A catalogue supplier of automation parts wants a sealed servo motor actuator for small machine shops, laboratories and builders of short-run equipment. They use it to index tables, pull feed belts and turn valves. They have little cabinet space and no motion specialist. It must bolt to a bracket, take a pulley or coupling, and run from one lead. Position commands arrive over the machine's CAN bus.

Machines are hosed down. The load sometimes drives the shaft, at up to rated torque, and the machine's stop relay may cut the supply while it does.

The shaft turns endlessly both ways and lies in line with the body.

| Need | Target or limit |
|---|---|
| Volume | 500 a year |
| Rated output | 6 N m at 60 rpm |
| Peak torque | 18 N m, briefly |
| Shaft load | 190 N radial, 19 mm from the mounting face; 500 N pushing inward |
| Supply | 24 V DC, 65 W at rated output |
| Protection | IP65 |
| Room | 75 mm square centred on the shaft; 150 mm behind the mounting face, cable exit included |
| Mass | 1.6 kg at most |
| Backlash | 15 arcmin at most |
| Life | 10,000 h at rated output, no regreasing |
| Surroundings | 0 to 40 °C |
| Build cost | €240 |

Interfaces that customers already have:

| Place | Size |
|---|---|
| Bracket | 60 mm square pad, pilot 50 h7 by 3 mm, four M5 screws from the front on a 70 mm circle |
| Shaft | 15 h6, ending 31 mm from the face; key 5 × 5 × 20; M5 end thread |
| Lead | at least 300 mm; +24 V, 0 V and a CAN pair; 7-pin round plug, 12.4 mm across |

---

**What the shaft asks for**

Rated output is 6 N m × 6.28 rad/s = 38 W. The peak is three times the rated torque, so it sizes the teeth, the screws and the drive's current limit. The radial load acts 19 mm out from the mounting face and sizes the output bearings. An overrunning load sends power back into the electronics, even with the supply cut.

**Why gears, and why two stages**

A motor of 53 mm stator diameter with a 20 mm stack gives about 0.18 N m. Torque grows with diameter squared times length. Even 65 mm by 100 mm, about all the room allows, would give 0.18 × 1.5 × 5 = 1.35 N m, so direct drive loses.

One 7 to 1 planetary stage would ask about 0.95 N m of the motor. That is a stack of about 106 mm, and the unit would be far longer than 150 mm. A single stage of 49 to 1 with a 12-tooth sun needs a 576-tooth ring, 288 mm across at module 0.5. Two stages of 7 to 1 fit. A bought strain wave set would help the backlash, but it would take a large part of the €240.

Each stage has a 12-tooth sun, three 30-tooth planets and a 72-tooth ring. At module 0.6 the ring, with the same wall, would be 49.4 mm across. Only 0.65 mm would then remain between it and the housing screws, where the seal groove needs 2 mm. Module 0.5 keeps the ring at 42 mm.

At peak each output pin carries 18 / 3 / 0.0105 = 571 N, half of it at each mesh. That is 286 N / (9.4 mm × 0.5 mm) = 61 MPa, or about 180 MPa at the tooth root with a form factor of 3. The fillet's notch raises that to about 290 MPa, against some 600 MPa for case-hardened teeth bent both ways. The sun's flanks see about 1,260 MPa at peak and 730 MPa at rated torque, against 1,500 MPa. So case-hardened 16MnCr5 suits the suns and planets. The rings are 42CrMo4, knurled and pressed in.

**Holding the shaft without adding length**

Two bearings ahead of the gears, side by side and 7 mm apart, would put 190 × 34.5 / 7 = 936 N on the front one. Spreading them 24 mm apart there would stretch the unit, with its lead bent, to 148 + 24 - 8 = 164 mm. So the planet carrier becomes a cage in one piece with the shaft, and runs between a 6903 in front and a 6806 behind, 23.9 mm apart. The front one carries 190 × 51.4 / 23.9 = 409 N and the rear one 219 N.

An inward push goes from the cage's shoulder through the 6806 into the middle plate. A spacer ground to suit each unit preloads the pair. The cage also holds its planet pins at both ends. It is turned and milled from stainless 420, because the shaft end is exposed to water.

At peak the key carries 18 / 0.0075 = 2,400 N. On 15 mm of straight flank, 2.1 mm high in the hub, that is 76 MPa.

**Motor against load**

At 60 rpm the rotor turns at 2,940 rpm. With gear efficiency estimated at 0.81, it must give 6 / (49 × 0.81) = 0.15 N m rated and 0.45 N m peak. The winding gives an estimated 0.059 N m an ampere. The drive's steady 3 A then yields 7 N m at the shaft, and its 9 A limit 21 N m. The margin of just over 15% covers seal drag and cold grease.

The stator has twelve slots, against a ten-pole ring magnet with a 0.8 mm air gap. Its back-voltage at full speed is 0.059 / 1.5 × 308 × √3 = 21 V between lines, which leaves 3 V for the winding. At 3 A and about 0.32 ohm a phase when hot, the winding's resistance takes 0.32 × 3 × √3 = 1.7 V. Whether its inductance and the drive's losses fit in the rest has to be worked out; if not, it needs fewer turns. At peak torque the speed will sag a little below 60 rpm.

**Where the drive goes**

Four wires leave no room for motor phases, so the drive is built in. A board along the side needs 10.7 mm for itself and its plugs, and the room limit leaves 6 mm beside the 63 mm body. A round 54 mm board across the rear fits. Its angle chip reads a magnet on the rotor's end without a cable.

Lowering the rated load returns 37.7 × 0.81 = 30.5 W. Above 27 V a chopper feeds a 10 ohm resistor, which draws 27² / 10 = 73 W while switched on and is rated at 50 W. The returning power keeps the chopper alive when the stop relay is open.

**Keeping the hose out**

Seven O-rings close the housing joints, and a lip seal closes the shaft. The retainer's, gearhead's and tie screws stand outside the O-rings; the cover's screws have sealing washers. A second lip seal keeps grease out of the motor.

The lead comes as a finished harness. Its plug passes a 13 mm hole in the cover, and a bridge then squeezes the boot's flange from 2.4 to 1.8 mm against the cover. The boot stands only 8 mm out, because the room ends 33 mm behind the cover. That leaves 33 - 8 - 4.75 = 20 mm for the middle of the 9.5 mm lead to bend aside, and it is bent at about 18 mm. A 19 mm boot would leave it 9 mm. The supply uses two plug pins a pole, 4 A each, for about 7 A at peak. Inside, three phase leads and two thermistor leads pass a window lined with a slit rubber bush.

**Making 500 a year for the price**

Body and gear housing are cut from 6063 extrusions, so the outside needs no milling and the body's long screw holes come with the bar. The gear housing's fins add cooling surface. The plates, retainer, board carrier and cover are turned and milled from 6061, which needs no moulds. Laminations number 20,000 a year; whether that repays a progressive die, or laser cutting is cheaper, has to be costed. Bearings, seals, dowel pins, magnets, plugs and screws are bought.

**Putting it together, and taking it apart**

The first stage goes into the middle plate's cup. The cage, gear housing and flange follow, held by four M3 screws from behind, then the spacer and retainer. The rotor is fitted next. The body slides over the 24.5 mm cup, which guides it before the stator reaches the 20 mm magnet. Four tie screws clamp body and rear plate. Carrier, board, lead and cover close the rear.

The board can be reached by removing the cover, which has two notches for a screwdriver. The gearhead's screws lie under the body, so it is not meant to be serviced. The rear plate also has four M4 holes on a 74 mm circle.

**Check against the brief**

- Volume: 500 a year is about two units a working day; the hours for winding, spacer grinding and gear grading have to be worked out against that.
- Rated output: 7 N m at 60 rpm by estimate; torque, speed and heating at 40 °C are to be tested.
- Peak torque: 21 N m by estimate, slightly below full speed; to be tested.
- Shaft load: 409 N and 219 N on the bearings; life with both loads and the spacer's preload has to be calculated, then tested.
- Supply: 24 V met; about 58 W is estimated, to be tested.
- Load driving the shaft: 30.5 W returned at rated torque, or 37.7 W without gear losses, against the resistor's 50 W on a cool base. How long the housing can shed that heat has to be worked out; the resistor's heating is to be tested.
- IP65: to be tested. The pin that locates the stator passes the body's wall, and only its adhesive seals it there.
- Room: met. Housing and boot are 66.2 mm across at the rating plate's screws and 125 mm deep, and 148 mm deep with the lead bent out to the side. The manual must have the lead tied in that bend, because a loose one could spring back beyond the 150 mm.
- Mass: estimated at 1.45 kg, to be weighed.
- Backlash: missed, about 20 arcmin. The output stage gives (0.03 mm of tooth play + 0.02 mm of pin play) / 10.5 mm = 16 arcmin, and the first stage adds 4. The output stage's gears must be graded to 0.015 mm of tooth play, and its pins paired with their needle bearings to 0.01 mm, for (0.015 mm + 0.01 mm) / 10.5 mm = 8 arcmin and 12 in all. The cost, and whether the stage still runs freely at 0 °C, have to be worked out.
- Life and 0 to 40 °C: to be tested. The grease is filled for life.
- Interfaces: met, with pilot 50 h7 by 3 mm, M5 screws on 70 mm, shaft 15 h6 to 31 mm, key 5 × 5 × 20, M5 end thread and a 12.4 mm plug; the lead is about 350 mm with its boot and plug, against 300 mm.
- Build cost: not costed; parts and labour must be priced against the €240 before release. Extruded housings and bought parts serve it; graded gears and paired pins add to it.

There is no holding brake, so a load can turn the unpowered shaft. The catalogue and manual must therefore demand a spring-applied brake on the machine wherever a load could fall or run back. That brake needs its own contact in the stop circuit, because power returned by the load could hold it open on the drive's supply. The controller loses its turn count with the power, so the machine must home the output. An overrunning load of 18 N m at full speed would return 92 W, more than the resistor takes; only rated torque is covered. Grinding the spacer to suit adds a fitting step to every unit. The model still lacks the graded gears and the paired pins.

design.py (build123d, millimetres) builds the pieces and their assembly, and ends with product, the parts list, where each made piece names the folder of its shop programs. Its other words: bodies: what moves as one, the first standing still; joins: how the copies of a body hold; joints: a tree, each at 0 in the pose drawn; couples: gears, screws, belts and cables; cables: drawn only; order: each copy with the way it comes from, and how far; show: about six seconds of the product at work; stands: false if it is held, hung or bolted down; mounted: what a wall, door or bench holds; planet: wheels on a carrier; yearly: how many are made in a year; spec: the ratings, loads, sizes and flows of such a product; drives: what moves each axis; tools: tool points with their payload. Part 1 of 2:

FILE: design.py
"""Sealed 24 V servo gearmotor: brushless motor, two planetary stages (49 to 1), encoder and drive in one housing.

The shaft runs along +x, and the flange's face is x = 0. Each piece is built about its own z axis, with +z toward the output.
"""
import math

from build123d import *


# ---------------------------------------------------------------- housing
PLATE = 7  # flange, middle plate and rear plate
EDGE = 0.4  # broken edges
FLANGE_SIZE, FLANGE_CORNER = 60, 3.5
PILOT_D, PILOT_H = 50, 3  # 50 h7 pilot of the 60 mm servo frame
MOUNT_R = 35  # M5 on the frame's 70 bolt circle
RETAINER_D, RETAINER_T, RETAINER_SCREW_R, RETAINER_MOUTH_D = 44, 4.5, 18, 21.5
GEAR_HOUSING_L = 16
MIDDLE_SIZE, MIDDLE_CORNER = 64, 13.5
BODY_SIZE, BODY_L = 63, 58
REAR_SIZE, REAR_CORNER, REAR_SCREW_R = 66, 4.5, 37
TIE_X, TIE_Y = 27.5, 17.3  # tie screws, through the body's side beads
COVER_D, COVER_L, COVER_ROUND = 66, 18, 1.5
COLLAR_L, NECK_L, NECK_D = 4, 0.6, 60  # the board carrier between cover and rear plate, and its shadow gap
LABEL_L, LABEL_W, LABEL_T, LABEL_PITCH, LABEL_HOLE_D, LABEL_X = 37, 21, 0.5, 32, 2.2, -56.5
BOOT_D, BOOT_L, BOOT_R = 10, 8, 17  # short, so that the lead can bend aside within 150 of the flange's face
BRAID_D, WIRE_D = 9.5, 2
PLUG_SHELL_D, PLUG_RING_D, PLUG_GRIP_D, PLUG_L, PLUG_PINS = 10.5, 12.4, 11.2, 29, 7
PLUG_TAIL, PLUG_HEADING = (-86, -60, PLUG_RING_D / 2), 180
SHAFT_D, SHAFT_TIP, SHOULDER_X = 15, 31, 5.5  # 15 h6 shaft end
KEY_W, KEY_L, KEY_SEAT, KEY_X = 5, 20, 3, 19  # DIN 6885 A 5 x 5
END_THREAD_L = 12.5  # DIN 332 DS M5
AXIS_Z = REAR_SIZE / 2

# Fins of the gear housing, one quarter: (middle, tip, root of the gap before it)
FIN_W, LAND_W = 1.4, 6.4
SIDE_FINS = [(6.5, 29.8, 27.2), (10.5, 29.2, 26.5), (14.2, 28.2, 25.4)]
TOP_FINS = [(7.2, 29.7, 27.0), (11.5, 28.9, 26.2), (15.6, 27.3, 24.6), (19.5, 24.8, 22.4)]
CORNER_RIB = [(23.8, 14.9, 1.8), (23.8, 19.0, 0.8), (21.9, 20.9, 0.6), (20.2, 20.9, 0.8)]
# Grooves of the motor body, one quarter: (from, to, depth)
SIDE_GROOVES = [(11.2, 12.4, 0.5), (13.5, 15.4, 1.6)]
TOP_GROOVES = [(9.2, 12.0, 1.8)]
SIDE_BEAD, TOP_BEAD, CORNER_FLAT = 20.3, 17.8, 44.5

# ---------------------------------------------------------------- fits and seals
SLIP, TIGHT, GLUE = 0.03, 0.02, 0.05  # on the diameter; the turned pilots are H7/g6, and SLIP is their mean play
CORD, GROOVE_W, GROOVE_DEPTH = 1.5, 2, 1.15  # O-rings, squeezed 23%
RETAINER_RING, JOINT_RING, CUP_RING, REAR_RING, CARRIER_RING, COVER_RING = 27, 45, 44, 50, 54, 58  # their bores
M3_FREE, TIE_VOID_D = 3.3, 3.8  # drilled; extruded
DOWEL_D, DOWEL_L, CARRIER_DOWEL_H = 2, 6, 1.5  # every dowel is shut in between two blind holes
BODY_DOWEL_D, BODY_DOWEL_L = 3, 8
FLANGE_DOWEL, GEAR_DOWEL, BODY_DOWEL, REAR_DOWEL, CARRIER_DOWEL = (27, 138), (27, 42), (31, 62), (31, 118), (18, 270)  # radius, angle
GEAR_SCREW_R, GEAR_SCREW_SINK, TIE_SINK = 27, 2.4, 4.5
PRY_D, PRY_R, PRY_DEPTH = 10, 36.6, 1.5  # two notches in the cover's rim, outside its seal

# ---------------------------------------------------------------- gears
MODULE, PRESSURE_ANGLE, SHIFT, THINNING = 0.5, 20, 0.3, 0.015
FIRST_THINNING = 0.035  # of the first planets' teeth: their thin ring closes in as it is pressed into the cup
NEEDLE_PLAY, BUSH_PLAY = 0.02, 0.03  # with the teeth's play, 20 arcmin of backlash at the shaft
SUN_Z, PLANET_Z, RING_Z = 12, 30, 72
STAGE = 1 + RING_Z / SUN_Z
PLANET_R = MODULE * (SUN_Z + PLANET_Z) / 2
PLANET_ANGLES = (90, 210, 330)
SUN_HOB_D = MODULE * (SUN_Z + 2 + 2 * SHIFT)
SUN_TIP_D = SUN_HOB_D - 0.1  # turned, clear of the hob
SPLINE_D, SUN_RECESS = 6.5, 0.3  # the output sun's tips are turned down in the first carrier, and so stop it short of the planets
PLANET_TIP_D = MODULE * (PLANET_Z + 2 - 2 * SHIFT)
RING_ADDENDUM = 0.8  # in modules: short, to clear the planets' root fillets
RING_TIP_D = MODULE * (RING_Z - 2 * RING_ADDENDUM - 2 * SHIFT)
TOOTH_LEAD = 0.3  # lead-in at both ends of every tooth
FIRST_FACE, OUTPUT_FACE, PLANET_BORE = 5, 10, 10
PIN_D, OUTPUT_PIN_L = 6, 22
PIN_SEAT_D = PIN_D - 0.03  # an undersize reamer: 0.01 to 0.03 tight in both cheeks; the pins are also trapped at both ends
PIN_RELIEF_D, PIN_RELIEF_L = 6.2, 4  # so that the pins don't swell the bearing's journal
FIRST_SEAT_D, PIN_HEAD_D, PIN_HEAD_T = 5, 8.4, 0.6  # the first pins' heads keep their planets on
CAGE_D, CHEEK_T, SUN_BORE = 33, 5, 8.5  # the output carrier: a cage in one with the shaft
WINDOW_W, WINDOW_ROUND, WINDOW_FLOOR = 19, 2, 2
CARRIER_D, FIRST_CARRIER_T = 31, 3.5
RING_D, FIRST_RING_D, RING_GRIP = 42, 40, 0.08  # knurled and pressed; 60 K take 0.03 of the grip
THRUST_T, FLOAT = 0.5, 0.2
STUB_D, STUB_L, STUB_KNURL = 4, 8, 4
CUP_D, CUP_L, BOSS_D = 47, 24.5, 28  # the cup guides the body before the stator reaches the magnet

# ---------------------------------------------------------------- bearings
# The cage runs between its two bearings, 24 apart: 190 N at the key puts 410 N on the front one and 220 N on the rear one.
OUTPUT_BEARING = (17, 30, 7, 21.2)  # 6903: bore, outside, width, inner ring's outside
CARRIER_BEARING = (30, 42, 7, 33.2)  # 6806
ROTOR_BEARING = (8, 22, 7, 12.5)  # 608, sealed, C3 play for the pressed sun and the warm rotor
RETAINER_SPIGOT_L, SPACER_L, LIP_T = 2.7, 0.8, 1  # the spacer is ground to suit, and preloads both outer rings by 0.02
SPACER_BLANK_L = 1.25  # as turned: thicker than the widest gap that housing, shaft and bearings leave for it
OUTPUT_SEAL, MOTOR_SEAL = (17, 23, 3), (8, 15, 3)
WAVE_GAP = 1

# ---------------------------------------------------------------- motor
# Twelve slots and ten skewed poles: cogging is under 1% of the rated torque.
STATOR_D, STATOR_BORE, STACK_L, LAMINATION_T, SLOTS = 53, 28, 20, 0.5, 12
TOOTH_W, SLOT_MOUTH, TOOTH_NECK, SLOT_FLOOR = 3.6, 2, 15.3, 23.6
NOTCH_W, NOTCH_DEPTH, X_STATOR_PIN = 2.1, 1.3, -68  # the notch lines up the sheets, and clocks the leads to their window
STATOR_PIN_HOLE_D = DOWEL_D + GLUE  # it goes through the sealed wall: the pin is bonded in with the stator's retaining compound
INSULATOR_T, INSULATOR_D, LINER_T, END_TURN = 0.5, 50.2, 0.2, 3.2
NEEDLE_LANE, CROSSOVER_T, END_TURN_ROOM_D = 1.8, 1.2, 51
MAGNET_D, YOKE_D, CORE_D, BALANCE_T, COLLAR_D = 26.4, 21, 10, 1.5, 12
BALANCE_SEAT_D = CORE_D - 0.03  # an undersize reamer, so that the brass rings stay tight on a hot rotor
SENSOR_D, SENSOR_T, HOLDER_D, HOLDER_STUB_L = 6, 2.5, 7.8, 4

# ---------------------------------------------------------------- electronics
BOARD_D, BOARD_T, BOARD_TURN = 54, 1.6, 45
CARRIER_FLOOR_T, CARRIER_SCREW_R, LUG_H = 2.5, 17.3, 5
REAR_SPIGOT_L, REAR_BOSS_D = 3.6, 25
SPIGOT_L, COVER_BORE, CARRIER_BORE, LUG_R = 4.5, 61, 55.5, 20.5
RELIEF_R, RELIEF_W, RELIEF_ARC = 23.5, 8, 54  # room under the board, between its four lugs
PILLAR_R, PILLAR_L = 23.5, 13
LEAD_R, LEAD_WINDOW, LEAD_HOLE_D, LEAD_BUSH_T = 18.5, (10, 16), 5.5, 6  # the motor's plug passes the window
PAD_AT, PAD_SIZE = (0, -10.5), (12, 6)  # the thermal pad, under the board's six transistors
RESISTOR, RESISTOR_PITCH, RESISTOR_LEGS = (16.2, 10.4, 3.2), 5.08, 15.2  # TO-220; its legs stand so far from its screw
RESISTOR_SCREW, RESISTOR_SINK, RESISTOR_ACCESS_D = (-6.1, 18.8), 1, 6.6
BRIDGE_W, BRIDGE_T, BRIDGE_HUB_D, BRIDGE_SLOT_W, BRIDGE_SINK = 7.6, 4.5, 20.6, 8, 3.2  # it clamps the boot against the cover
BOOT_FLANGE_D, BOOT_FLANGE_T, BOOT_SCREW_X = 16, 2.4, 11
BOOT_SEAT_D, BOOT_SEAT = 17.2, 1.8  # the flange is squeezed 25%, and has room to spread
COVER_HOLE_D = 13  # the round plug passes it
SOCKET_Y, SOCKET_PITCH = -13.5, 3  # first row of pins; Molex Micro-Fit 3.0
SUPPLY_X, MOTOR_X = -BOOT_R * math.sqrt(0.5), LEAD_R * math.sqrt(0.5)
PHASE_D, SENSE_D = 1.5, 0.8

# ---------------------------------------------------------------- stations along the shaft
X_GEAR_HOUSING = -PLATE - GEAR_HOUSING_L
X_MIDDLE = X_GEAR_HOUSING - PLATE
X_REAR = X_MIDDLE - BODY_L
X_CARRIER = X_REAR - PLATE
X_COVER = X_CARRIER - COLLAR_L
X_RETAINER = PILOT_H - RETAINER_T
X_SPACER = X_RETAINER - RETAINER_SPIGOT_L - SPACER_L
X_FRONT_BEARING = X_SPACER - OUTPUT_BEARING[2]
X_CAGE = X_FRONT_BEARING - 0.5
X_CHEEK = X_CAGE - CHEEK_T
X_OUTPUT_PLANETS = X_CHEEK - FLOAT - OUTPUT_FACE
X_RING = X_OUTPUT_PLANETS - FLOAT
X_CAGE_SHOULDER = X_RING - LIP_T
X_BACK_BEARING = X_CAGE_SHOULDER - CARRIER_BEARING[2]
X_CARRIER_WASHER = X_BACK_BEARING - 1.5 * FLOAT - THRUST_T
X_FIRST_CARRIER = X_CARRIER_WASHER - FIRST_CARRIER_T
X_FIRST_PLANETS = X_FIRST_CARRIER - FLOAT - FIRST_FACE
X_PIN_HEAD = X_FIRST_PLANETS - FLOAT / 2 - PIN_HEAD_T
X_FIRST_RING = X_PIN_HEAD - FLOAT
X_CUP_FLOOR = X_FIRST_RING - THRUST_T
X_ROTOR = X_FIRST_PLANETS - 3 * FLOAT
X_MOTOR_BEARING = X_CUP_FLOOR - MOTOR_SEAL[2] - FLOAT - LIP_T - ROTOR_BEARING[2]
X_STACK_FRONT = X_MOTOR_BEARING - 1 - BALANCE_T
X_STACK = X_STACK_FRONT - STACK_L
X_REAR_BEARING = X_REAR - ROTOR_BEARING[2]
X_HOLDER = X_REAR_BEARING + 1
X_BOARD = X_CARRIER - LUG_H
X_SENSOR = X_BOARD + 2.75  # 1 from the angle chip


# ================================================================ helpers
def contour(*corners):
    """A turned contour of (diameter, z) corners, as (radius, z) points. A third number chamfers that corner."""
    spots, points = [Vector(c[0] / 2, c[1]) for c in corners], []
    for k, corner in enumerate(corners):
        if len(corner) == 2:
            points.append(spots[k])
        else:
            points += [spots[k] + (spots[k + step] - spots[k]).normalized() * corner[2] for step in (-1, 1)]
    return [(round(p.X, 4), round(p.Y, 4)) for p in points]


def groove(d, z, play=SLIP):
    """Corners of an O-ring groove in the spigot for a bore d, from z down."""
    root = d - 2 * GROOVE_DEPTH
    return (d - play, z), (root, z), (root, z - GROOVE_W), (d - play, z - GROOVE_W)


def spin(points, mode=Mode.ADD):
    """Revolves all that lies between a contour and the axis."""
    ends = [(0, z) for r, z in (points[-1], points[0]) if r]
    with BuildSketch(Plane.XZ) as section:
        with BuildLine():
            Polyline(*points, *ends, close=True)
        make_face()
    revolve(section.sketch, Axis.Z, mode=mode)


def polar(r, angle):
    return r * math.cos(math.radians(angle)), r * math.sin(math.radians(angle))


def ring_of(r, count, start=0):
    return [polar(r, start + k * 360 / count) for k in range(count)]


def rounded(corners):
    """A closed outline through (x, y, corner radius)."""
    with BuildSketch() as outline:
        with BuildLine():
            FilletPolyline([c[:2] for c in corners], radius=[c[2] for c in corners], close=True)
        make_face()
    return outline.sketch


def mirrored(quarter):
    """All four quarters of an outline that is symmetric about both axes."""
    half = quarter + [(-x, y, r) for x, y, r in quarter[::-1]]
    return half + [(-x, -y, r) for x, y, r in half]


def plate_outline(size, corner, radius):
    return rounded(mirrored([(size / 2, size / 2 - corner, radius), (size / 2 - corner, size / 2, radius)]))


def holes(spots, d, z, depth, up=1, sink=0):
    """Holes from the face at z, which looks along up; sink is the diameter of a countersink."""
    with Locations(*[Plane((x, y, z), z_dir=(0, 0, up)) for x, y in spots]):
        with Locations((0, 0, -depth / 2)):
            Cylinder(d / 2, depth, mode=Mode.SUBTRACT)
        if sink:
            Cone((d - 0.2) / 2, sink / 2, (sink - d + 0.2) / 2, align=(Align.CENTER, Align.CENTER, Align.MAX), mode=Mode.SUBTRACT)


def face_groove(bore, z, up):
    """The groove of an O-ring in the face at z."""
    with BuildSketch(Plane.XY.offset(z)) as track:
        Circle((bore + CORD + GROOVE_W) / 2)
        Circle((bore + CORD - GROOVE_W) / 2, mode=Mode.SUBTRACT)
    extrude(track.sketch, -up * GROOVE_DEPTH, mode=Mode.SUBTRACT)


def washer(bore, outside, thickness):
    with BuildPart() as part:
        with BuildSketch():
            Circle(outside / 2)
            Circle(bore / 2, mode=Mode.SUBTRACT)
        extrude(amount=thickness)
    return part.part


def gear_outline(teeth, shift, thinning, tip=1.0, root=1.25, turn=0):
    """Involute teeth, the first on +x; tip and root are in modules."""
    pitch, alpha = MODULE * teeth / 2, math.radians(PRESSURE_ANGLE)
    base, outer, inner = pitch * math.cos(alpha), pitch + MODULE * (tip + shift), pitch - MODULE * (root - shift)
    thickness = MODULE * (math.pi / 2 + 2 * shift * math.tan(alpha)) - thinning

    def half_angle(r):
        roll = math.acos(min(base / r, 1))
        return math.degrees(thickness / 2 / pitch + math.tan(alpha) - alpha - math.tan(roll) + roll)

    foot = max(base, inner)
    blend = min(foot, inner + 0.3 * MODULE)  # where the round root begins
    flank = [(r, half_angle(r)) for r in (foot, 0.6 * foot + 0.4 * outer, outer)]
    with BuildSketch() as outline:
        with BuildLine():
            for k in range(teeth):
                at, step = turn + k * 360 / teeth, 360 / teeth
                for side in (-1, 1):
                    ThreePointArc(*[polar(r, at + side * a) for r, a in flank])
                    if inner < foot:
                        Line(polar(blend, at + side * flank[0][1]), polar(foot, at + side * flank[0][1]))
                ThreePointArc(*[polar(outer, at + side * flank[2][1]) for side in (-1, 0, 1)])
                ThreePointArc(polar(blend, at + flank[0][1]), polar(inner, at + step / 2), polar(blend, at + step - flank[0][1]))
        make_face()
    return outline.sketch


# ================================================================ hole patterns
MOUNT_HOLES = ring_of(MOUNT_R, 4, 45)
RETAINER_HOLES = ring_of(RETAINER_SCREW_R, 4, 45)
GEAR_SCREW_HOLES = ring_of(GEAR_SCREW_R, 4)
TIE_HOLES = [(sx * TIE_X, sy * TIE_Y) for sx, sy in ((1, 1), (-1, 1), (-1, -1), (1, -1))]
REAR_HOLES = ring_of(REAR_SCREW_R, 4, 45)
CARRIER_HOLES = [polar(CARRIER_SCREW_R, a) for a in (45, 225, 315)]
PILLAR_HOLES = ring_of(PILLAR_R, 4, BOARD_TURN)  # the bridge stands on the upper two
COVER_HOLES = [(BOOT_SCREW_X, BOOT_R), (-BOOT_SCREW_X, BOOT_R), *PILLAR_HOLES[2:]]
PRY_SPOTS = ring_of(PRY_R, 2, 45)
PIN_HOLES = [polar(PLANET_R, a) for a in PLANET_ANGLES]
LEAD_HOLE = (-LEAD_R, 0)
DOWEL_DEPTH = DOWEL_L / 2 + 1

# ================================================================ housing pieces
FLANGE_PILOT = contour((0, PILOT_H), (PILOT_D - SLIP / 2, PILOT_H, EDGE), (PILOT_D - SLIP / 2, 0, EDGE), (FLANGE_SIZE, 0))[:-1]
FLANGE_BOSS = contour((FIRST_RING_D - SLIP, -PLATE), (FIRST_RING_D - SLIP, X_FRONT_BEARING, 0.8), (0, X_FRONT_BEARING))
FLANGE_BORE = contour(
    (PILOT_D, PILOT_H), (RETAINER_D, PILOT_H, 0.3), (RETAINER_D, X_RETAINER), (OUTPUT_BEARING[1], X_RETAINER, EDGE),
    (OUTPUT_BEARING[1], X_FRONT_BEARING, EDGE), (FIRST_RING_D, X_FRONT_BEARING))[1:-1]
RETAINER_THREAD_L, GEAR_THREAD_L = 5.4, 5.2


def flange_outline():
    return plate_outline(FLANGE_SIZE, FLANGE_CORNER, 0.8)


def make_front_flange():
    with BuildPart() as part:
        extrude(flange_outline(), PLATE, dir=(0, 0, -1))
        chamfer(part.edges().filter_by(Axis.Z, reverse=True), EDGE)
        spin(FLANGE_PILOT)
        spin(FLANGE_BOSS)
        spin(FLANGE_BORE, Mode.SUBTRACT)
        holes(MOUNT_HOLES, 5, 0, PLATE, sink=5.4)
        holes(RETAINER_HOLES, 3, X_RETAINER, RETAINER_THREAD_L)
        holes(GEAR_SCREW_HOLES, 3, -PLATE, GEAR_THREAD_L, up=-1)
        holes([polar(*FLANGE_DOWEL)], DOWEL_D, -PLATE, DOWEL_DEPTH, up=-1, sink=2.6)
    return part.part


RETAINER_SINK, SEAL_FRONT = 3.1, RETAINER_T - 0.5
RETAINER_RIM = contour(
    (0, RETAINER_T), (RETAINER_D - 0.1, RETAINER_T, 0.3), (RETAINER_D - 0.1, 0, 0.5), *groove(OUTPUT_BEARING[1], 0),
    (OUTPUT_BEARING[1] - SLIP, -RETAINER_SPIGOT_L, 0.3), (0, -RETAINER_SPIGOT_L))
RETAINER_BORE = contour(
    (RETAINER_MOUTH_D, RETAINER_T), (RETAINER_MOUTH_D, SEAL_FRONT), (OUTPUT_SEAL[1], SEAL_FRONT),
    (OUTPUT_SEAL[1], 0.5, 0.3), (25, 0.5), (25, -RETAINER_SPIGOT_L))


def make_retainer():
    with BuildPart() as part:
        spin(RETAINER_RIM)
        spin(RETAINER_BORE, Mode.SUBTRACT)
        holes(RETAINER_HOLES, M3_FREE, RETAINER_T, RETAINER_T)
        holes(RETAINER_HOLES, 6, RETAINER_T, RETAINER_SINK, sink=6.5)
    return part.part


def gear_housing_outline():
    def fins(row):
        corners, last = [(FLANGE_SIZE / 2, LAND_W / 2, 0.4)], LAND_W / 2
        for middle, tip, root in row:
            corners += [(root, last, 0.6), (root, middle - FIN_W / 2, 0.6), (tip, middle - FIN_W / 2, 0.4), (tip, middle + FIN_W / 2, 0.4)]
            last = middle + FIN_W / 2
        return corners

    return rounded(mirrored(fins(SIDE_FINS) + CORNER_RIB + [(y, x, r) for x, y, r in fins(TOP_FINS)[::-1]]))


RING_STOP = X_CAGE - X_GEAR_HOUSING
GEAR_HOUSING_BORE = contour(
    (RING_D, GEAR_HOUSING_L), (FIRST_RING_D, GEAR_HOUSING_L, 0.5), (FIRST_RING_D, RING_STOP), (RING_D, RING_STOP), (RING_D, 0, 0.5), (RING_D + 2, 0))[1:-1]


def make_gear_housing():
    with BuildPart() as part:
        extrude(gear_housing_outline(), GEAR_HOUSING_L, dir=(0, 0, 1))
        spin(GEAR_HOUSING_BORE, Mode.SUBTRACT)
        holes(GEAR_SCREW_HOLES, M3_FREE, GEAR_HOUSING_L, GEAR_HOUSING_L)
        for z, up, dowel in ((GEAR_HOUSING_L, 1, FLANGE_DOWEL), (0, -1, GEAR_DOWEL)):
            face_groove(JOINT_RING, z, up)
            holes([polar(*dowel)], DOWEL_D, z, DOWEL_L / 2, up, sink=2.6)
    return part.part


CUP_FLOOR = X_CUP_FLOOR - X_MIDDLE
CUP_BEARING = X_MOTOR_BEARING - X_MIDDLE
CUP_SEAL = CUP_FLOOR - MOTOR_SEAL[2] - FLOAT
CUP_SHOULDER = X_BACK_BEARING - X_MIDDLE
CUP_GROOVE, CUP_PLAY = CUP_SHOULDER - 1.3, SLIP + 0.05  # the pressed first ring swells the cup by 0.05
MOTOR_SEAT_D = ROTOR_BEARING[1] + 0.02  # the bearing is bonded in
MIDDLE_CUP = contour(
    (CUP_D - CUP_PLAY, 0), *groove(CUP_D, CUP_GROOVE, CUP_PLAY), (CUP_D - CUP_PLAY, -CUP_L, 0.8),
    (BOSS_D, -CUP_L), (BOSS_D, CUP_BEARING, 0.5), (0, CUP_BEARING))
MIDDLE_BORE = contour(
    (RING_D + 2, PLATE), (RING_D, PLATE, 0.5), (RING_D, CUP_SHOULDER), (FIRST_RING_D, CUP_SHOULDER, 0.3), (FIRST_RING_D, CUP_FLOOR),
    (MOTOR_SEAL[1], CUP_FLOOR, 0.3), (MOTOR_SEAL[1], CUP_SEAL), (13.5, CUP_SEAL), (13.5, CUP_SEAL - LIP_T),
    (MOTOR_SEAT_D, CUP_SEAL - LIP_T), (MOTOR_SEAT_D, CUP_BEARING, 0.5), (BOSS_D, CUP_BEARING))[1:-1]


def middle_outline():
    return plate_outline(MIDDLE_SIZE, MIDDLE_CORNER, 4)


def make_middle_plate():
    with BuildPart() as part:
        extrude(middle_outline(), PLATE, dir=(0, 0, 1))
        chamfer(part.edges().filter_by(Axis.Z, reverse=True), EDGE)
        spin(MIDDLE_CUP)
        spin(MIDDLE_BORE, Mode.SUBTRACT)
        holes(TIE_HOLES, 3, PLATE, PLATE, sink=3.8)
        holes(GEAR_SCREW_HOLES, M3_FREE, PLATE, PLATE)
        holes(GEAR_SCREW_HOLES, 6, 0, GEAR_SCREW_SINK, up=-1)
        holes([polar(*GEAR_DOWEL)], DOWEL_D, PLATE, DOWEL_DEPTH, sink=2.6)
        holes([polar(*BODY_DOWEL)], BODY_DOWEL_D, 0, BODY_DOWEL_L / 2 + 0.5, up=-1, sink=3.6)
    return part.part


def body_outline():
    half = BODY_SIZE / 2

    def side(grooves, bead):
        corners = []
        for start, end, depth in grooves:
            r = min(0.4, depth / 2.5)
            corners += [(half, start, r), (half - depth, start, r), (half - depth, end, r), (half, end, r)]
        return corners + [(half, bead, 2.2), (CORNER_FLAT - bead, bead, 3)]

    return rounded(mirrored(side(SIDE_GROOVES, SIDE_BEAD) + [(y, x, r) for x, y, r in side(TOP_GROOVES, TOP_BEAD)[::-1]]))


STATOR_STOP, CUP_END = X_STACK_FRONT - X_REAR, BODY_L - CUP_L - 0.5
BODY_BORE = contour(
    (CUP_D + 1, BODY_L), (CUP_D, BODY_L - 1.2), (CUP_D, CUP_END), (END_TURN_ROOM_D, CUP_END), (END_TURN_ROOM_D, STATOR_STOP),
    (STATOR_D, STATOR_STOP), (STATOR_D, 1), (STATOR_D + 0.8, 0))
LABEL_HOLES = [LABEL_X - X_REAR + side * LABEL_PITCH / 2 for side in (-1, 1)]
LABEL_THREAD_L, BODY_WALL = 3.1, (BODY_SIZE - STATOR_D) / 2


def make_motor_body():
    with BuildPart() as part:
        extrude(body_outline(), BODY_L, dir=(0, 0, 1))
        spin(BODY_BORE, Mode.SUBTRACT)
        holes(TIE_HOLES, TIE_VOID_D, BODY_L, BODY_L)
        holes([polar(*BODY_DOWEL)], BODY_DOWEL_D, BODY_L, BODY_DOWEL_L / 2, sink=3.6)
        holes([polar(*REAR_DOWEL)], DOWEL_D, 0, DOWEL_L / 2, up=-1, sink=2.6)
        with Locations(*[Plane((-BODY_SIZE / 2, 0, z), z_dir=(-1, 0, 0)) for z in LABEL_HOLES]):
            Hole(1, LABEL_THREAD_L)
        with Locations(Plane((-BODY_SIZE / 2, 0, X_STATOR_PIN - X_REAR), z_dir=(-1, 0, 0))):  # under the rating plate
            CounterSinkHole(STATOR_PIN_HOLE_D / 2, 1.3, BODY_WALL + 1, 90)
    return part.part


REAR_GROOVE, REAR_END, REAR_RECESS_D = 2.6, -PLATE - CARRIER_FLOOR_T, 48.4
REAR_SPIGOT = contour(
    (0, REAR_SPIGOT_L), (STATOR_D - SLIP, REAR_SPIGOT_L, 0.4), *groove(STATOR_D, REAR_GROOVE), (STATOR_D - SLIP, 0))
REAR_BOSS = contour((REAR_BOSS_D - SLIP, -PLATE), (REAR_BOSS_D - SLIP, REAR_END, 0.5), (0, REAR_END))
REAR_BORE = contour(
    (REAR_RECESS_D, REAR_SPIGOT_L), (REAR_RECESS_D, 0), (ROTOR_BEARING[1], 0, 0.5), (ROTOR_BEARING[1], -ROTOR_BEARING[2] - WAVE_GAP),
    (14, -ROTOR_BEARING[2] - WAVE_GAP), (14, REAR_END))


def lead_window(depth):
    """The opening that the motor's plug passes, from z = 0 down."""
    with BuildSketch() as window, Locations(LEAD_HOLE):
        SlotOverall(LEAD_WINDOW[1], LEAD_WINDOW[0], rotation=90)
    extrude(window.sketch, -depth, mode=Mode.SUBTRACT)


def rear_outline():
    return plate_outline(REAR_SIZE, REAR_CORNER, 0.8)


def make_rear_plate():
    with BuildPart() as part:
        extrude(rear_outline(), PLATE, dir=(0, 0, -1))
        chamfer(part.edges().filter_by(Axis.Z, reverse=True), EDGE)
        spin(REAR_SPIGOT)
        spin(REAR_BOSS)
        spin(REAR_BORE, Mode.SUBTRACT)
        holes(REAR_HOLES, 4, 0, PLATE, sink=5.4)
        holes(TIE_HOLES, M3_FREE, 0, PLATE)
        holes(TIE_HOLES, 6, -PLATE, TIE_SINK, up=-1)
        holes([*CARRIER_HOLES, RESISTOR_SCREW], 3, 0, PLATE)
        lead_window(PLATE)
        holes([polar(*REAR_DOWEL)], DOWEL_D, 0, DOWEL_DEPTH, sink=2.6)
        holes([polar(*CARRIER_DOWEL)], DOWEL_D, -PLATE, DOWEL_L - CARRIER_DOWEL_H, up=-1, sink=2.6)
    return part.part


CARRIER_END, CARRIER_GROOVE = -COLLAR_L - SPIGOT_L, -COLLAR_L - 1.2
CARRIER_RIM = contour(
    (NECK_D, 0), (NECK_D, -NECK_L), (COVER_D, -NECK_L, 0.3), (COVER_D, -COLLAR_L, 0.2), (COVER_BORE - SLIP, -COLLAR_L),
    *groove(COVER_BORE, CARRIER_GROOVE), (COVER_BORE - SLIP, CARRIER_END, 0.4), (0, CARRIER_END))
CARRIER_POCKET = contour(
    (NECK_D, 0), (REAR_BOSS_D, 0, 0.3), (REAR_BOSS_D, -CARRIER_FLOOR_T), (2 * LUG_R, -CARRIER_FLOOR_T), (2 * LUG_R, -LUG_H),
    (CARRIER_BORE, -LUG_H), (CARRIER_BORE, CARRIER_END))[1:]
RELIEF_ANGLES = [BOARD_TURN + 45 + 90 * k for k in range(4)]
RESISTOR_HOLE = 3.2  # across, and from the resistor's end
RESISTOR_BED, RESISTOR_BED_AT = (18, 11), (RESISTOR_SCREW[0] - RESISTOR_HOLE + RESISTOR[0] / 2, RESISTOR_SCREW[1])


def make_board_carrier():
    with BuildPart() as part:
        spin(CARRIER_RIM)
        spin(CARRIER_POCKET, Mode.SUBTRACT)
        with BuildSketch(Plane.XY.offset(-CARRIER_FLOOR_T)):
            for angle in RELIEF_ANGLES:
                SlotArc(Edge.make_circle(RELIEF_R, start_angle=angle - RELIEF_ARC / 2, end_angle=angle + RELIEF_ARC / 2), RELIEF_W)
        extrude(amount=-LUG_H, mode=Mode.SUBTRACT)
        with BuildSketch(Plane.XY.offset(RESISTOR_SINK - CARRIER_FLOOR_T)), Locations(RESISTOR_BED_AT):
            RectangleRounded(*RESISTOR_BED, 1.5)
        extrude(amount=-LUG_H, mode=Mode.SUBTRACT)
        face_groove(CARRIER_RING, 0, 1)
        holes(PILLAR_HOLES, 3, 0, LUG_H)
        holes([*CARRIER_HOLES, RESISTOR_SCREW], M3_FREE, 0, CARRIER_FLOOR_T)
        lead_window(CARRIER_FLOOR_T)
        holes([polar(*CARRIER_DOWEL)], DOWEL_D + 0.1, 0, CARRIER_DOWEL_H + 0.2, sink=2.6)
    return part.part


COVER_FLOOR = X_BOARD - BOARD_T - PILLAR_L - X_COVER
COVER_INSIDE = contour((COVER_BORE + 0.8, 0), (COVER_BORE, -1), (COVER_BORE, COVER_FLOOR), (0, COVER_FLOOR))


def make_rear_cover():
    with BuildPart() as part:
        Cylinder(COVER_D / 2, COVER_L, align=(Align.CENTER, Align.CENTER, Align.MAX))
        fillet(part.edges().sort_by(Axis.Z)[0], COVER_ROUND)
        chamfer(part.edges().sort_by(Axis.Z)[-1], 0.2)
        spin(COVER_INSIDE, Mode.SUBTRACT)
        holes(COVER_HOLES, M3_FREE, -COVER_L, COVER_L + COVER_FLOOR, up=-1)
        holes([(0, BOOT_R)], COVER_HOLE_D, -COVER_L, COVER_L + COVER_FLOOR, up=-1, sink=COVER_HOLE_D + 0.6)
        holes(PRY_SPOTS, PRY_D, 0, PRY_DEPTH)
    return part.part


def label_outline():
    with BuildSketch() as outline:
        RectangleRounded(LABEL_L, LABEL_W, 2)
        with GridLocations(LABEL_PITCH, 0, 2, 1):
            Circle(LABEL_HOLE_D / 2, mode=Mode.SUBTRACT)
    return outline.sketch


def make_rating_plate():
    with BuildPart() as part:
        extrude(label_outline(), LABEL_T)
    return part.part


# ================================================================ gearhead
JOURNAL_D, CAGE_JOURNAL_D = OUTPUT_BEARING[0] + 0.005, CARRIER_BEARING[0] + 0.005  # k5
SHAFT_CONTOUR = contour(
    (0, SHAFT_TIP), (SHAFT_D, SHAFT_TIP, 0.7), (SHAFT_D, SHOULDER_X, 0.3), (JOURNAL_D, SHOULDER_X, 0.5),
    (JOURNAL_D, X_FRONT_BEARING), (20, X_FRONT_BEARING), (20, X_CAGE), (CAGE_D, X_CAGE, 0.3), (CAGE_D, X_CAGE_SHOULDER),
    (CAGE_JOURNAL_D, X_CAGE_SHOULDER), (CAGE_JOURNAL_D, X_BACK_BEARING, 0.4), (0, X_BACK_BEARING))
OUTPUT_PIN_SEAT, KEY_SLOT_W = OUTPUT_PIN_L + 0.1, KEY_W - TIGHT  # the key's seat is 5 P9
WINDOW_L, WINDOW_Z = X_CHEEK - X_RING, (X_CHEEK + X_RING) / 2


def make_output_shaft():
    with BuildPart() as part:
        spin(SHAFT_CONTOUR)
        holes([(0, 0)], 5, SHAFT_TIP, END_THREAD_L, sink=6)
        with BuildSketch(Plane((0, SHAFT_D / 2 - KEY_SEAT, KEY_X), x_dir=(0, 0, 1), z_dir=(0, 1, 0))):
            SlotOverall(KEY_L, KEY_SLOT_W)
        extrude(amount=KEY_W, mode=Mode.SUBTRACT)
        for angle in PLANET_ANGLES:  # a window for each planet
            with BuildSketch(Plane((*polar(WINDOW_FLOOR, angle), WINDOW_Z), x_dir=(0, 0, 1), z_dir=(*polar(1, angle), 0))):
                RectangleRounded(WINDOW_L, WINDOW_W, WINDOW_ROUND)
            extrude(amount=CAGE_D / 2, mode=Mode.SUBTRACT)
        holes([(0, 0)], SUN_BORE, X_BACK_BEARING, X_CHEEK - X_BACK_BEARING, up=-1, sink=SUN_BORE + 1)
        holes(PIN_HOLES, PIN_SEAT_D, X_BACK_BEARING, OUTPUT_PIN_SEAT, up=-1)
        holes(PIN_HOLES, PIN_RELIEF_D, X_BACK_BEARING, PIN_RELIEF_L, up=-1, sink=PIN_D + 0.6)
    return part.part


def make_key():
    with BuildPart() as part:
        with BuildSketch():
            SlotOverall(KEY_L, KEY_W)
        extrude(amount=KEY_W)
        chamfer(part.edges().filter_by(Axis.Z, reverse=True), 0.3)
    return part.part


SPACER_RIM = contour((0, SPACER_L), (OUTPUT_BEARING[1] - 0.1, SPACER_L, 0.2), (OUTPUT_BEARING[1] - 0.1, 0), (0, 0))
SPACER_BORE = contour((26.6, SPACER_L), (26.6, 0))


def make_bearing_spacer():
    with BuildPart() as part:
        spin(SPACER_RIM)
        spin(SPACER_BORE, Mode.SUBTRACT)
    return part.part


RING_L, RING_PILOT_L, FIRST_RING_L = X_CAGE - X_RING, X_GEAR_HOUSING - X_RING, FIRST_FACE + 1.5
RING_RIM = contour(  # its rear end is the pilot of the middle plate
    (0, RING_L), (RING_D + RING_GRIP, RING_L, 0.6), (RING_D + RING_GRIP, RING_PILOT_L + 0.3),
    (RING_D - SLIP, RING_PILOT_L), (RING_D - SLIP, 0, 0.5), (0, 0))
FIRST_RING_RIM = contour((0, FIRST_RING_L), (FIRST_RING_D + RING_GRIP, FIRST_RING_L, 0.3), (FIRST_RING_D + RING_GRIP, 0, 0.3), (0, 0))


def ring_gaps():
    return gear_outline(RING_Z, -SHIFT, -THINNING, tip=1.25, root=RING_ADDENDUM, turn=180 / RING_Z)


def ring(rim, length):
    with BuildPart() as part:
        spin(rim)
        for z, up in ((length, 1), (0, -1)):
            holes([(0, 0)], RING_TIP_D - 1, z, 1, up, sink=RING_TIP_D + 2 * TOOTH_LEAD)
        extrude(ring_gaps(), length, dir=(0, 0, 1), mode=Mode.SUBTRACT)
    return part.part


def make_ring_gear():
    return ring(RING_RIM, RING_L)


def make_first_ring():
    return ring(FIRST_RING_RIM, FIRST_RING_L)


def gear_blank(tip_d, length):
    return contour((0, length), (tip_d, length, TOOTH_LEAD), (tip_d, 0, TOOTH_LEAD), (0, 0))


def planet_bore(face):
    return contour((PLANET_BORE + 2, face), (PLANET_BORE, face, 0.3), (PLANET_BORE, 0, 0.3), (PLANET_BORE + 2, 0))[1:-1]


def planet(face, thinning):
    with BuildPart() as part:
        extrude(gear_outline(PLANET_Z, -SHIFT, thinning, tip=1.1), face, dir=(0, 0, 1))
        spin(gear_blank(PLANET_TIP_D, face), Mode.INTERSECT)
        spin(planet_bore(face), Mode.SUBTRACT)
    return part.part


def make_output_planet():
    return planet(OUTPUT_FACE, THINNING)


def make_first_planet():
    return planet(FIRST_FACE, FIRST_THINNING)


SPLINE_L = FIRST_CARRIER_T - SUN_RECESS
OUTPUT_SUN_L, FIRST_SUN_L = X_CHEEK - FLOAT - X_CARRIER_WASHER + SPLINE_L, FIRST_FACE + 0.3


def output_sun_blank(length):
    return contour((0, length), (SUN_TIP_D, length, TOOTH_LEAD), (SUN_TIP_D, SPLINE_L), (SPLINE_D, SPLINE_L), (SPLINE_D, 0, TOOTH_LEAD), (0, 0))


def make_output_sun():  # its teeth run on into the first carrier as a spline
    with BuildPart() as part:
        extrude(gear_outline(SUN_Z, SHIFT, THINNING, tip=1.1), OUTPUT_SUN_L, dir=(0, 0, 1))
        spin(output_sun_blank(OUTPUT_SUN_L), Mode.INTERSECT)
    return part.part


SUN_STUB = contour((STUB_D + TIGHT, 0), (STUB_D + TIGHT, -STUB_L, 0.4), (0, -STUB_L))


def make_first_sun():  # the knurled stub is pressed into the rotor shaft
    with BuildPart() as part:
        extrude(gear_outline(SUN_Z, SHIFT, THINNING, tip=1.1), FIRST_SUN_L, dir=(0, 0, 1))
        spin(gear_blank(SUN_TIP_D, FIRST_SUN_L), Mode.INTERSECT)
        spin(SUN_STUB)
    return part.part


FIRST_CARRIER_RIM = contour((0, FIRST_CARRIER_T), (CARRIER_D, FIRST_CARRIER_T, 0.3), (CARRIER_D, 0, 0.3), (0, 0))
SPLINE_PILOT_D = 5


def spline_outline():
    """The output sun's teeth, tight on tips, flanks and roots."""
    return gear_outline(SUN_Z, SHIFT, THINNING + TIGHT, tip=1 - (SUN_HOB_D - SPLINE_D + 2 * TIGHT) / MODULE / 2, root=SUN_Z / 2 + SHIFT - SPLINE_PILOT_D / MODULE / 2)


def make_first_carrier():
    with BuildPart() as part:
        spin(FIRST_CARRIER_RIM)
        extrude(spline_outline(), FIRST_CARRIER_T, dir=(0, 0, 1), mode=Mode.SUBTRACT)
        holes(PIN_HOLES, FIRST_SEAT_D, 0, FIRST_CARRIER_T, up=-1, sink=FIRST_SEAT_D + 0.3)
    return part.part


PIN_SHOULDER = X_FIRST_CARRIER - X_PIN_HEAD
FIRST_PIN_L = PIN_SHOULDER + FIRST_CARRIER_T - FLOAT
FIRST_PIN = contour(
    (0, FIRST_PIN_L), (FIRST_SEAT_D + SLIP, FIRST_PIN_L, 0.3), (FIRST_SEAT_D + SLIP, PIN_SHOULDER), (PIN_D - BUSH_PLAY, PIN_SHOULDER),
    (PIN_D - BUSH_PLAY, PIN_HEAD_T), (PIN_HEAD_D, PIN_HEAD_T), (PIN_HEAD_D, 0), (0, 0))


def make_first_pin():  # pressed in up to its shoulder
    with BuildPart() as part:
        spin(FIRST_PIN)
    return part.part


CARRIER_WASHER, FLOOR_WASHER = (SUN_TIP_D + 0.3, CARRIER_D), (10, FIRST_RING_D - 0.8)  # bore, outside; the floor washer clears the rotor shaft wherever it lies in the cup


def make_carrier_washer():
    return washer(*CARRIER_WASHER, THRUST_T)


def make_floor_washer():
    return washer(*FLOOR_WASHER, THRUST_T)


def make_gear_grease():
    return washer(CARRIER_D + 1.4, FIRST_RING_D - 0.2, X_BACK_BEARING - X_FIRST_RING - FIRST_RING_L - FLOAT)


# ================================================================ motor
def slot_corners(inset=0):
    """One side of a slot that lies along +x, from the tooth's neck to the middle of the slot's floor."""
    half = 180 / SLOTS
    flank = [Vector(u, TOOTH_W / 2 + inset).rotate(Axis.Z, -half) for u in (TOOTH_NECK, SLOT_FLOOR - inset)]
    return [(p.X, p.Y) for p in flank] + [((SLOT_FLOOR - inset) / math.cos(math.radians(half)), 0)]


def both_sides(side):
    return side + [(x, -y) for x, y in side[::-1] if y]


SLOT = both_sides([(STATOR_BORE / 2 - 1, -SLOT_MOUTH / 2), (STATOR_BORE / 2 + 0.75, -SLOT_MOUTH / 2), *slot_corners()])
SLOT_ANGLES = [(k + 0.5) * 360 / SLOTS for k in range(SLOTS)]
NOTCH = both_sides([(-STATOR_D / 2 - 0.5, -NOTCH_W / 2), (NOTCH_DEPTH - STATOR_D / 2, -NOTCH_W / 2)])


def stator_outline(outside, bore):
    with BuildSketch() as outline:
        Circle(outside / 2)
        Circle(bore / 2, mode=Mode.SUBTRACT)
        with PolarLocations(0, SLOTS, SLOT_ANGLES[0]):
            Polygon(*SLOT, align=None, mode=Mode.SUBTRACT)
    return outline.sketch


def make_lamination():  # self-bonding sheet, stacked on a keyed mandrel to STACK_L, a sheet more or less
    with BuildPart() as part:
        extrude(stator_outline(STATOR_D - GLUE, STATOR_BORE), LAMINATION_T)
        with BuildSketch():
            Polygon(*NOTCH, align=None)
        extrude(amount=LAMINATION_T, mode=Mode.SUBTRACT)
    return part.part


def insulator_outline():
    return stator_outline(INSULATOR_D, STATOR_BORE + 0.6)


def make_end_insulator():
    with BuildPart() as part:
        extrude(insulator_outline(), INSULATOR_T)
    return part.part


CORE_L, COIL_START = STACK_L + 2 * INSULATOR_T, TOOTH_NECK + 0.3
WINDING_END = -INSULATOR_T - END_TURN - CROSSOVER_T
THERMISTOR_D, THERMISTOR_L = 2, 3
# Leads in their bush, along the board's x and y: three phases, and the thermistor's two
PHASE_SPOTS, SENSE_SPOTS = [(-1.55, 0.5), (0, 0.5), (1.55, 0.5)], [(-0.45, -1.3), (0.45, -1.3)]
THERMISTOR_SPOT = Vector(*LEAD_HOLE) + Vector(0, -1.3).rotate(Axis.Z, BOARD_TURN)


def make_slot_liner():
    with BuildPart() as part:
        with BuildSketch():
            Polygon(*both_sides(slot_corners(0.02)), *both_sides(slot_corners(0.02 + LINER_T))[::-1], align=None)
        extrude(amount=CORE_L)
    return part.part


def make_slot_wedge():  # it shuts the slot's mouth, between the teeth's tips and the coils
    tips = [Vector(*SLOT[1]) * (1 - k) + Vector(*SLOT[2]) * k + Vector(0.02, 0) for k in (0, 0.75)]
    coil = [Vector(COIL_START - 0.02, TOOTH_W / 2 + v).rotate(Axis.Z, -180 / SLOTS) for v in (0.4, 1.4)]
    with BuildPart() as part:
        with BuildSketch():
            Polygon(*both_sides([(p.X, p.Y) for p in tips + coil]), align=None)
        extrude(amount=CORE_L)
    return part.part


def make_winding():  # twelve coils, and the ring of crossovers and star point; z = 0 is the stack's rear face
    with BuildPart() as coil:
        for u in (COIL_START, SLOT_FLOOR - 0.3):
            with BuildSketch(Plane.YZ.offset(u)):
                RectangleRounded(2 * u * math.tan(math.pi / SLOTS) - NEEDLE_LANE, CORE_L + 2 * END_TURN, END_TURN)
        loft()
        Box(2 * STATOR_D, TOOTH_W + 2 * LINER_T + 0.1, CORE_L, mode=Mode.SUBTRACT)
    with BuildPart() as part:
        with Locations((0, 0, STACK_L / 2)), PolarLocations(0, SLOTS):
            add(coil.part)
        spin(contour((32, WINDING_END + 2), (41.6, WINDING_END + 2), (41.6, WINDING_END, 0.5), (32, WINDING_END)))
        spin(contour((32.4, WINDING_END + 2), (32.4, WINDING_END)), Mode.SUBTRACT)
        holes([(THERMISTOR_SPOT.X, THERMISTOR_SPOT.Y)], THERMISTOR_D + GLUE, WINDING_END, THERMISTOR_L, up=-1)
    return part.part


ROTOR_JOURNAL_D = ROTOR_BEARING[0] + 0.005  # k5
ROTOR_END, ROTOR_COLLAR, ROTOR_SEAT = X_HOLDER - X_ROTOR, X_STACK_FRONT + BALANCE_T - X_ROTOR, X_REAR - X_ROTOR
ROTOR_KNURL = (X_STACK_FRONT - X_ROTOR - 10, X_STACK_FRONT - X_ROTOR - 2)
ROTOR_CONTOUR = contour(
    (0, 0), (ROTOR_JOURNAL_D, 0, 0.4), (ROTOR_JOURNAL_D, ROTOR_COLLAR + 1), (COLLAR_D, ROTOR_COLLAR + 1), (COLLAR_D, ROTOR_COLLAR),
    (CORE_D + TIGHT, ROTOR_COLLAR), (CORE_D + TIGHT, ROTOR_SEAT, 0.3), (ROTOR_JOURNAL_D, ROTOR_SEAT), (ROTOR_JOURNAL_D, ROTOR_END, 0.3), (0, ROTOR_END))

def make_rotor_shaft():
    with BuildPart() as part:
        spin(ROTOR_CONTOUR)
        holes([(0, 0)], STUB_D, 0, STUB_L + 0.5, sink=STUB_D + 0.6)
        holes([(0, 0)], STUB_D, ROTOR_END, HOLDER_STUB_L + 0.5, up=-1, sink=STUB_D + 0.6)
    return part.part


HOLDER_L = X_HOLDER - X_SENSOR
HOLDER_CONTOUR = contour(
    (0, HOLDER_L + HOLDER_STUB_L), (STUB_D + SLIP, HOLDER_L + HOLDER_STUB_L, 0.4), (STUB_D + SLIP, HOLDER_L), (HOLDER_D, HOLDER_L), (HOLDER_D, 0, 0.2), (0, 0))


def make_magnet_holder():  # brass, to keep the steel shaft out of the sensor magnet's field
    with BuildPart() as part:
        spin(HOLDER_CONTOUR)
        holes([(0, 0)], SENSOR_D + GLUE, 0, SENSOR_T, up=-1)
    return part.part


YOKE_RIM = contour((0, STACK_L), (YOKE_D, STACK_L, 0.3), (YOKE_D, 0, 0.3), (0, 0))
YOKE_BORE = contour((YOKE_D, STACK_L), (CORE_D, STACK_L, 0.5), (CORE_D, 0, 0.5), (YOKE_D, 0))[1:-1]
BALANCE_RIM = contour((0, BALANCE_T), (MAGNET_D, BALANCE_T, 0.2), (MAGNET_D, 0), (0, 0))
BALANCE_BORE = contour((MAGNET_D, BALANCE_T), (BALANCE_SEAT_D, BALANCE_T, 0.3), (BALANCE_SEAT_D, 0), (MAGNET_D, 0))[1:-1]


def make_rotor_yoke():
    with BuildPart() as part:
        spin(YOKE_RIM)
        spin(YOKE_BORE, Mode.SUBTRACT)
    return part.part


def make_balance_ring():
    with BuildPart() as part:
        spin(BALANCE_RIM)
        spin(BALANCE_BORE, Mode.SUBTRACT)
    return part.part


def make_rotor_magnet():  # one ring, magnetised radially; at 4 m/s it needs no sleeve
    return washer(YOKE_D + GLUE, MAGNET_D, STACK_L)


# ================================================================ electronics and pigtail
BOARD_HOLES = ring_of(PILLAR_R, 4)
BOARD_LEAD_HOLE, BOARD_NOTCH_W = (MOTOR_X, MOTOR_X), LEAD_HOLE_D + 0.5
SOCKET_H, SOCKET_FRONT, SOCKET_BACK, PEG_Y, PLUG_BODY_L, PLUG_DEPTH = 7.4, 8.9, 1, 4.32, 14, 6.5  # Micro-Fit 43045 and 43025
CONTACT_ROWS = (BOARD_T + 2.2, BOARD_T + 2.2 + SOCKET_PITCH)


def columns(count):
    return [(k - (count - 1) / 2) * SOCKET_PITCH for k in range(count)]


def on_board(x, y):
    """A spot of the housing, in the board's own x and y."""
    return tuple(Vector(-x, y).rotate(Axis.Z, BOARD_TURN))[:2]


RESISTOR_PADS = [on_board(RESISTOR_SCREW[0] + RESISTOR_LEGS, RESISTOR_SCREW[1] + side * RESISTOR_PITCH / 2) for side in (-1, 1)]
RESISTOR_PAD_HOLE = 1.2


def board_outline():
    """The notch lets the board come off the motor's leads with their plug on."""
    with BuildSketch() as outline:
        Circle(BOARD_D / 2)
        SlotArc(Edge.make_line(BOARD_LEAD_HOLE, polar(BOARD_D, BOARD_TURN)), BOARD_NOTCH_W, mode=Mode.SUBTRACT)
    return outline.sketch


def make_drive_board():  # z = 0 is the face toward the motor
    with BuildPart() as part:
        extrude(board_outline(), BOARD_T, dir=(0, 0, 1))
        holes(BOARD_HOLES, 3.2, BOARD_T, BOARD_T)
        holes([on_board(*RESISTOR_SCREW)], RESISTOR_ACCESS_D, BOARD_T, BOARD_T)
        holes(RESISTOR_PADS, RESISTOR_PAD_HOLE, BOARD_T, BOARD_T)
        for x, count in ((SUPPLY_X, 2), (MOTOR_X, 3)):
            holes([(x, SOCKET_Y + PEG_Y)], 3, BOARD_T, BOARD_T)
            holes([(x + c, SOCKET_Y - row * SOCKET_PITCH) for c in columns(count) for row in (0, 1)], 1.02, BOARD_T, BOARD_T)
    return part.part


def make_socket(count):  # right-angled, with a key slot and the ramp for the plug's latch
    with BuildPart() as part:
        with Locations((0, -SOCKET_BACK, 0)):
            Box(count * SOCKET_PITCH + 3.6, SOCKET_FRONT + SOCKET_BACK, SOCKET_H, align=(Align.CENTER, Align.MIN, Align.MIN))
        with Locations((0, SOCKET_FRONT, SOCKET_H / 2)):
            Box(count * SOCKET_PITCH + 0.2, PLUG_DEPTH, 6.2, align=(Align.CENTER, Align.MAX, Align.CENTER), mode=Mode.SUBTRACT)
            with Locations((count * SOCKET_PITCH / 2, 0, 1.5)):
                Box(1.8, PLUG_DEPTH, 1.2, align=(Align.CENTER, Align.MAX, Align.CENTER), mode=Mode.SUBTRACT)
        with BuildSketch(Plane.YZ):
            Polygon((SOCKET_FRONT - 3, SOCKET_H), (SOCKET_FRONT - 0.8, SOCKET_H), (SOCKET_FRONT - 3, SOCKET_H + 0.7), align=None)
        extrude(amount=0.8, both=True)
        with Locations((0, PEG_Y, 0)):
            Cylinder(1.45, BOARD_T, align=(Align.CENTER, Align.CENTER, Align.MAX))
        for row in (0, 1):
            with Locations(*[(c, -row * SOCKET_PITCH, 0) for c in columns(count)]):
                with Locations((0, 0, -3.1)):
                    Box(0.64, 0.64, 3.4 + 2.2 + row * SOCKET_PITCH, align=(Align.CENTER, Align.CENTER, Align.MIN))
                with Locations((0, 0, 2.18 + row * SOCKET_PITCH)):
                    Box(0.64, 2.2, 0.64, align=(Align.CENTER, Align.MIN, Align.CENTER))
    return part.part


def make_lead_plug(count):  # in the socket's own frame
    nose = SOCKET_FRONT - PLUG_DEPTH
    with BuildPart() as part:
        with Locations((0, nose, SOCKET_H / 2)):
            Box(count * SOCKET_PITCH + 0.1, PLUG_DEPTH, 6.1, align=(Align.CENTER, Align.MIN, Align.CENTER))
            with Locations((count * SOCKET_PITCH / 2, 0, 1.5)):
                Box(1.6, PLUG_DEPTH, 1, align=(Align.CENTER, Align.MIN, Align.CENTER))
            with Locations((0, PLUG_DEPTH, 0)):
                Box(count * SOCKET_PITCH + 0.8, PLUG_BODY_L - PLUG_DEPTH, 6.9, align=(Align.CENTER, Align.MIN, Align.CENTER))
        hook, root, arm = SOCKET_FRONT - 3.1, SOCKET_FRONT + 4, SOCKET_H + 0.9
        with BuildSketch(Plane.YZ):
            Polygon((root, SOCKET_H - 0.5), (root + 1.2, SOCKET_H - 0.5), (root + 1.2, arm + 0.8), (hook - 1.6, arm + 0.8), (hook - 1.6, arm),
                    (hook - 0.5, SOCKET_H + 0.2), (hook, SOCKET_H + 0.2), (hook, arm), (root, arm), align=None)
        extrude(amount=1.5, both=True)
        with Locations(*[Plane((c, nose + PLUG_BODY_L, z - BOARD_T), z_dir=(0, 1, 0)) for c in columns(count) for z in CONTACT_ROWS]):
            Hole(1.1, 4)
    return part.part


def make_thermal_pad():  # drawn as squeezed
    with BuildPart() as part:
        Box(*PAD_SIZE, LUG_H - CARRIER_FLOOR_T, align=(Align.CENTER, Align.CENTER, Align.MAX))
    return part.part


def make_brake_resistor():  # z = 0 is its insulated base, at the screw; the legs are bent up into the board
    length, width, height = RESISTOR
    with BuildPart() as part:
        with Locations((RESISTOR_HOLE, 0, 0)):
            Box(length, width, height, align=(Align.MAX, Align.CENTER, Align.MIN))
        holes([(0, 0)], RESISTOR_HOLE, height, height)
        with Locations(*[(-RESISTOR_LEGS - 0.2, side * RESISTOR_PITCH / 2, 2) for side in (-1, 1)]):
            Box(3, 0.8, 0.4, align=(Align.MIN, Align.CENTER, Align.MIN))
            Box(0.4, 0.8, 4, align=(Align.MIN, Align.CENTER, Align.MIN))
    return part.part


def lead_bush_outline():
    """Slit, so that it goes on over the leads; 0.15 a side larger than its window."""
    with BuildSketch() as outline:
        SlotOverall(LEAD_WINDOW[1] + 0.3, LEAD_WINDOW[0] + 0.3, rotation=90)
        Circle(LEAD_HOLE_D / 2, mode=Mode.SUBTRACT)
        Rectangle(LEAD_WINDOW[0], 0.6, align=(Align.MIN, Align.CENTER), mode=Mode.SUBTRACT)
    return outline.sketch


def make_lead_bush():
    with BuildPart() as part:
        extrude(lead_bush_outline(), LEAD_BUSH_T)
    return part.part


BRIDGE_HOLES = [(x, y - BOOT_R) for x, y in PILLAR_HOLES[:2]]
BRIDGE_TAPS = [(x, y - BOOT_R) for x, y in COVER_HOLES[:2]]
BRIDGE_GAP, BRIDGE_SLOT_ANGLE = 2 * BRIDGE_HOLES[0][0] - BRIDGE_W, -90 - BOARD_TURN


def bridge_outline():
    with BuildSketch() as outline:
        with Locations((0, BRIDGE_HOLES[0][1])):
            RectangleRounded(BRIDGE_GAP + 2 * BRIDGE_W, BRIDGE_W, 3.5)
        Circle(BRIDGE_HUB_D / 2)
        fillet([v for v in outline.vertices() if abs(v.X) < BRIDGE_HUB_D / 2 - 0.1], 4.5)
    return outline.sketch
